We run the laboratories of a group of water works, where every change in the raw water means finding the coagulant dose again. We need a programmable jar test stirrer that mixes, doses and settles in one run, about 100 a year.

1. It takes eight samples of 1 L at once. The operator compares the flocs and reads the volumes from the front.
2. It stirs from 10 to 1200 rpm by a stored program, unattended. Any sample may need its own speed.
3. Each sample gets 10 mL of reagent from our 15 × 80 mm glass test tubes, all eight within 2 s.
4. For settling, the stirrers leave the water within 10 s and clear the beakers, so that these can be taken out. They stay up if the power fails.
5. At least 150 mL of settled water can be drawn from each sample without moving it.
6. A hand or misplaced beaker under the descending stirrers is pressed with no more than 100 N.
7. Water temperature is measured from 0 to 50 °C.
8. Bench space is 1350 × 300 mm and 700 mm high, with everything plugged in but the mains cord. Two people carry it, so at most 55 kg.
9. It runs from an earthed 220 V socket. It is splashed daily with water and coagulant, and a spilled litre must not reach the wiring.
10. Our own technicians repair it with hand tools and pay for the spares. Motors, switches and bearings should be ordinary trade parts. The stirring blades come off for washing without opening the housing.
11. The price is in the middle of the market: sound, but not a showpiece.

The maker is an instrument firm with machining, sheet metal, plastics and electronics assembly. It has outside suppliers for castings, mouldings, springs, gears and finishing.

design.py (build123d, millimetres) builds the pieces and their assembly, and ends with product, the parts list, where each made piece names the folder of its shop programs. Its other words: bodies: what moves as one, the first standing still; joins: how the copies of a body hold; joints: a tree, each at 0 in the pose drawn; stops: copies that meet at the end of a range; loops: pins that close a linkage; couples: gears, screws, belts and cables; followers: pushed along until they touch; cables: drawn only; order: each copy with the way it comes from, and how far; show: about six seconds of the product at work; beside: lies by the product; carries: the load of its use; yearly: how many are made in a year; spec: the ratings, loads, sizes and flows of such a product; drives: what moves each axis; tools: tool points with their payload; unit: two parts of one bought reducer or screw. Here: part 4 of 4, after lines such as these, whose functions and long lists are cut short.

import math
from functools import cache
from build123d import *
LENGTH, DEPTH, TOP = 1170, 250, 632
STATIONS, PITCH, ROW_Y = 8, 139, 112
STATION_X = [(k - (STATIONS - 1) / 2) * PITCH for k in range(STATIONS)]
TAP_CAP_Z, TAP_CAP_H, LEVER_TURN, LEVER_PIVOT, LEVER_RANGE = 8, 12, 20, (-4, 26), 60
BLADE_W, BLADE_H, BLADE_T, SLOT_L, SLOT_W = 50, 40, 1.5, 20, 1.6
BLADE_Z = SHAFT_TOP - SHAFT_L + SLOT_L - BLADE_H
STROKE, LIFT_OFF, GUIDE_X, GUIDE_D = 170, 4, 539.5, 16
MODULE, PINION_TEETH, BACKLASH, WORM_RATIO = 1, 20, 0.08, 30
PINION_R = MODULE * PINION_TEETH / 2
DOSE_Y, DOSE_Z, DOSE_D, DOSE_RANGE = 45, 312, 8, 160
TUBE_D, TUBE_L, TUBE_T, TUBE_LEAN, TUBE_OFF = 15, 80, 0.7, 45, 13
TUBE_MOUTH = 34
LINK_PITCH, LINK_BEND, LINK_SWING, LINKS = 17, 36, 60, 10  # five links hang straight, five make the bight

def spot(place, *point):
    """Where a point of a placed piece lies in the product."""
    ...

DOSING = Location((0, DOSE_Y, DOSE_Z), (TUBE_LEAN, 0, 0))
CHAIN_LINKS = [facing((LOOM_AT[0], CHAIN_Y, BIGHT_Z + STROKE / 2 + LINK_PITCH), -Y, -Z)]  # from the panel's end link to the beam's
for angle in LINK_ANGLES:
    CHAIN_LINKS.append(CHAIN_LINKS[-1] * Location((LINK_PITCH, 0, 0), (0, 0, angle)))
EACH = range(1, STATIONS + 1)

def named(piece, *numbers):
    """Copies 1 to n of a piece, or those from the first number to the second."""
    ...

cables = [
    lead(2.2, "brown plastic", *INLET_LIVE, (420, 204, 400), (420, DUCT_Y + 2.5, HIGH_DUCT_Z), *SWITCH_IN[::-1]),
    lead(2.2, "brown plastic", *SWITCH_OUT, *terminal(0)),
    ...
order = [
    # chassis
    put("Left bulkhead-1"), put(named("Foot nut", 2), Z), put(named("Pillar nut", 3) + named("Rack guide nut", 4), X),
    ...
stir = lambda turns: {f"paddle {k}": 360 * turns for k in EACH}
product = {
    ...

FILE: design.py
    "stops": [
        *({"joint": joint, "at": at, "between": [f"Rack screw-{2 * k - n}", f"Rack cover-{k}"]} for k, joint in ((1, "left rack"), (2, "lift")) for n, at in enumerate((0, STROKE))),
        {"joint": "lift-off", "at": 0, "between": ["Rack arm-2", "Rack-2"]},  # the finger on the rack's top; the left arm rests alike
        {"joint": "lift-off", "at": LIFT_OFF, "between": ["Rack arm-2", "Rack-2"]},  # the hook in its notch
    ],
    "followers": [{"joint": f"plunger {k}", "between": [f"Lift-off plunger-{k}", f"Rack-{k}"], "toward": -1} for k in (1, 2)],
    "couples": [
        {"follows": "cross shaft", "drive": "lift", "ratio": math.degrees(1 / PINION_R), "between": ["Pinion-2", "Rack-2"]},
        {"follows": "left rack", "drive": "cross shaft", "ratio": math.radians(PINION_R), "between": ["Rack-1", "Pinion-1"]},
        {"follows": "lift rotor", "drive": "cross shaft", "ratio": WORM_RATIO, "between": ["Reducer worm-1", "Reducer wheel-1"], "unit": True},
        {"follows": "dose rotor", "drive": "dose", "between": ["Motor pulley-1", "Rod pulley-1"], "belt": "Belt-1"},
    ],
    "loops": [{"between": [f"link {LINKS}", "beam"], "at": list(CHAIN_LINKS[-1].position), "axis": [0, 1, 0]}],
    "drives": [
        # 0.2 N m at 570 rpm x 30 x 0.5 efficiency, on a pitch radius of 10; it pushes the beam up and lets it down, and the worm holds it with the power off
        {"joint": "lift", "by": ["Lift motor-1", "Lift rotor-1"], "rated": 300, "peak": 600, "speed": 20},
        *({"joint": f"paddle {k}", "by": [f"Stirring motor-{k}", f"Stirring rotor-{k}"], "rated": 0.1, "peak": 0.24, "speed": 7200} for k in EACH),
        {"joint": "dose", "by": ["Dosing motor-1", "Dosing rotor-1"], "rated": 0.17, "peak": 0.29, "speed": 120},
    ],
    "tools": [
        *({"on": f"Blade-{k}", "at": [x, ROW_Y, BLADE_Z + BLADE_H / 2], "payload_kg": 0.1} for k, x in zip(EACH, STATION_X)),
        {"on": "Reagent tube-1", "at": list(spot(DOSING, STATION_X[0], -TUBE_OFF, TUBE_MOUTH - TUBE_L / 2)), "payload_kg": 0.08},
    ],
    "cables": cables,
    "order": order,
    "beside": ["Probe-1"],
    "carries": [{"on": named("Seat", STATIONS), "newtons": 110}],  # eight full beakers
    "show": [
        {"move": {"lift": STROKE, "lift-off": 0}, "seconds": 1},
        {"move": {"lift": 0, "lift-off": 0}, "seconds": 1},
        {"light": True, "seconds": 0.2},
        {"move": {**stir(3), "dose": DOSE_RANGE, "fan": 1080}, "seconds": 1.5, "steady": True},
        {"move": {**stir(5), "dose": 0, "fan": 2160}, "seconds": 1.5, "steady": True},
        {"move": {"lift": STROKE, "lift-off": 0}, "seconds": 1},
        {"move": {f"tap {k}": LEVER_RANGE for k in EACH}, "seconds": 0.5},
    ],
    "spec": {
        "size": [LENGTH, DEPTH, TOP], "grams": 51000, "volts": 220, "watts": 250, "ip": 20,
        "work": [{"drive": "lift", "by": "motor", "out": "lift", "travel": STROKE, "newtons": 150, "rated": 300}],
        "loads": [{"joint": "lift", "newtons": 150}],
    },
}
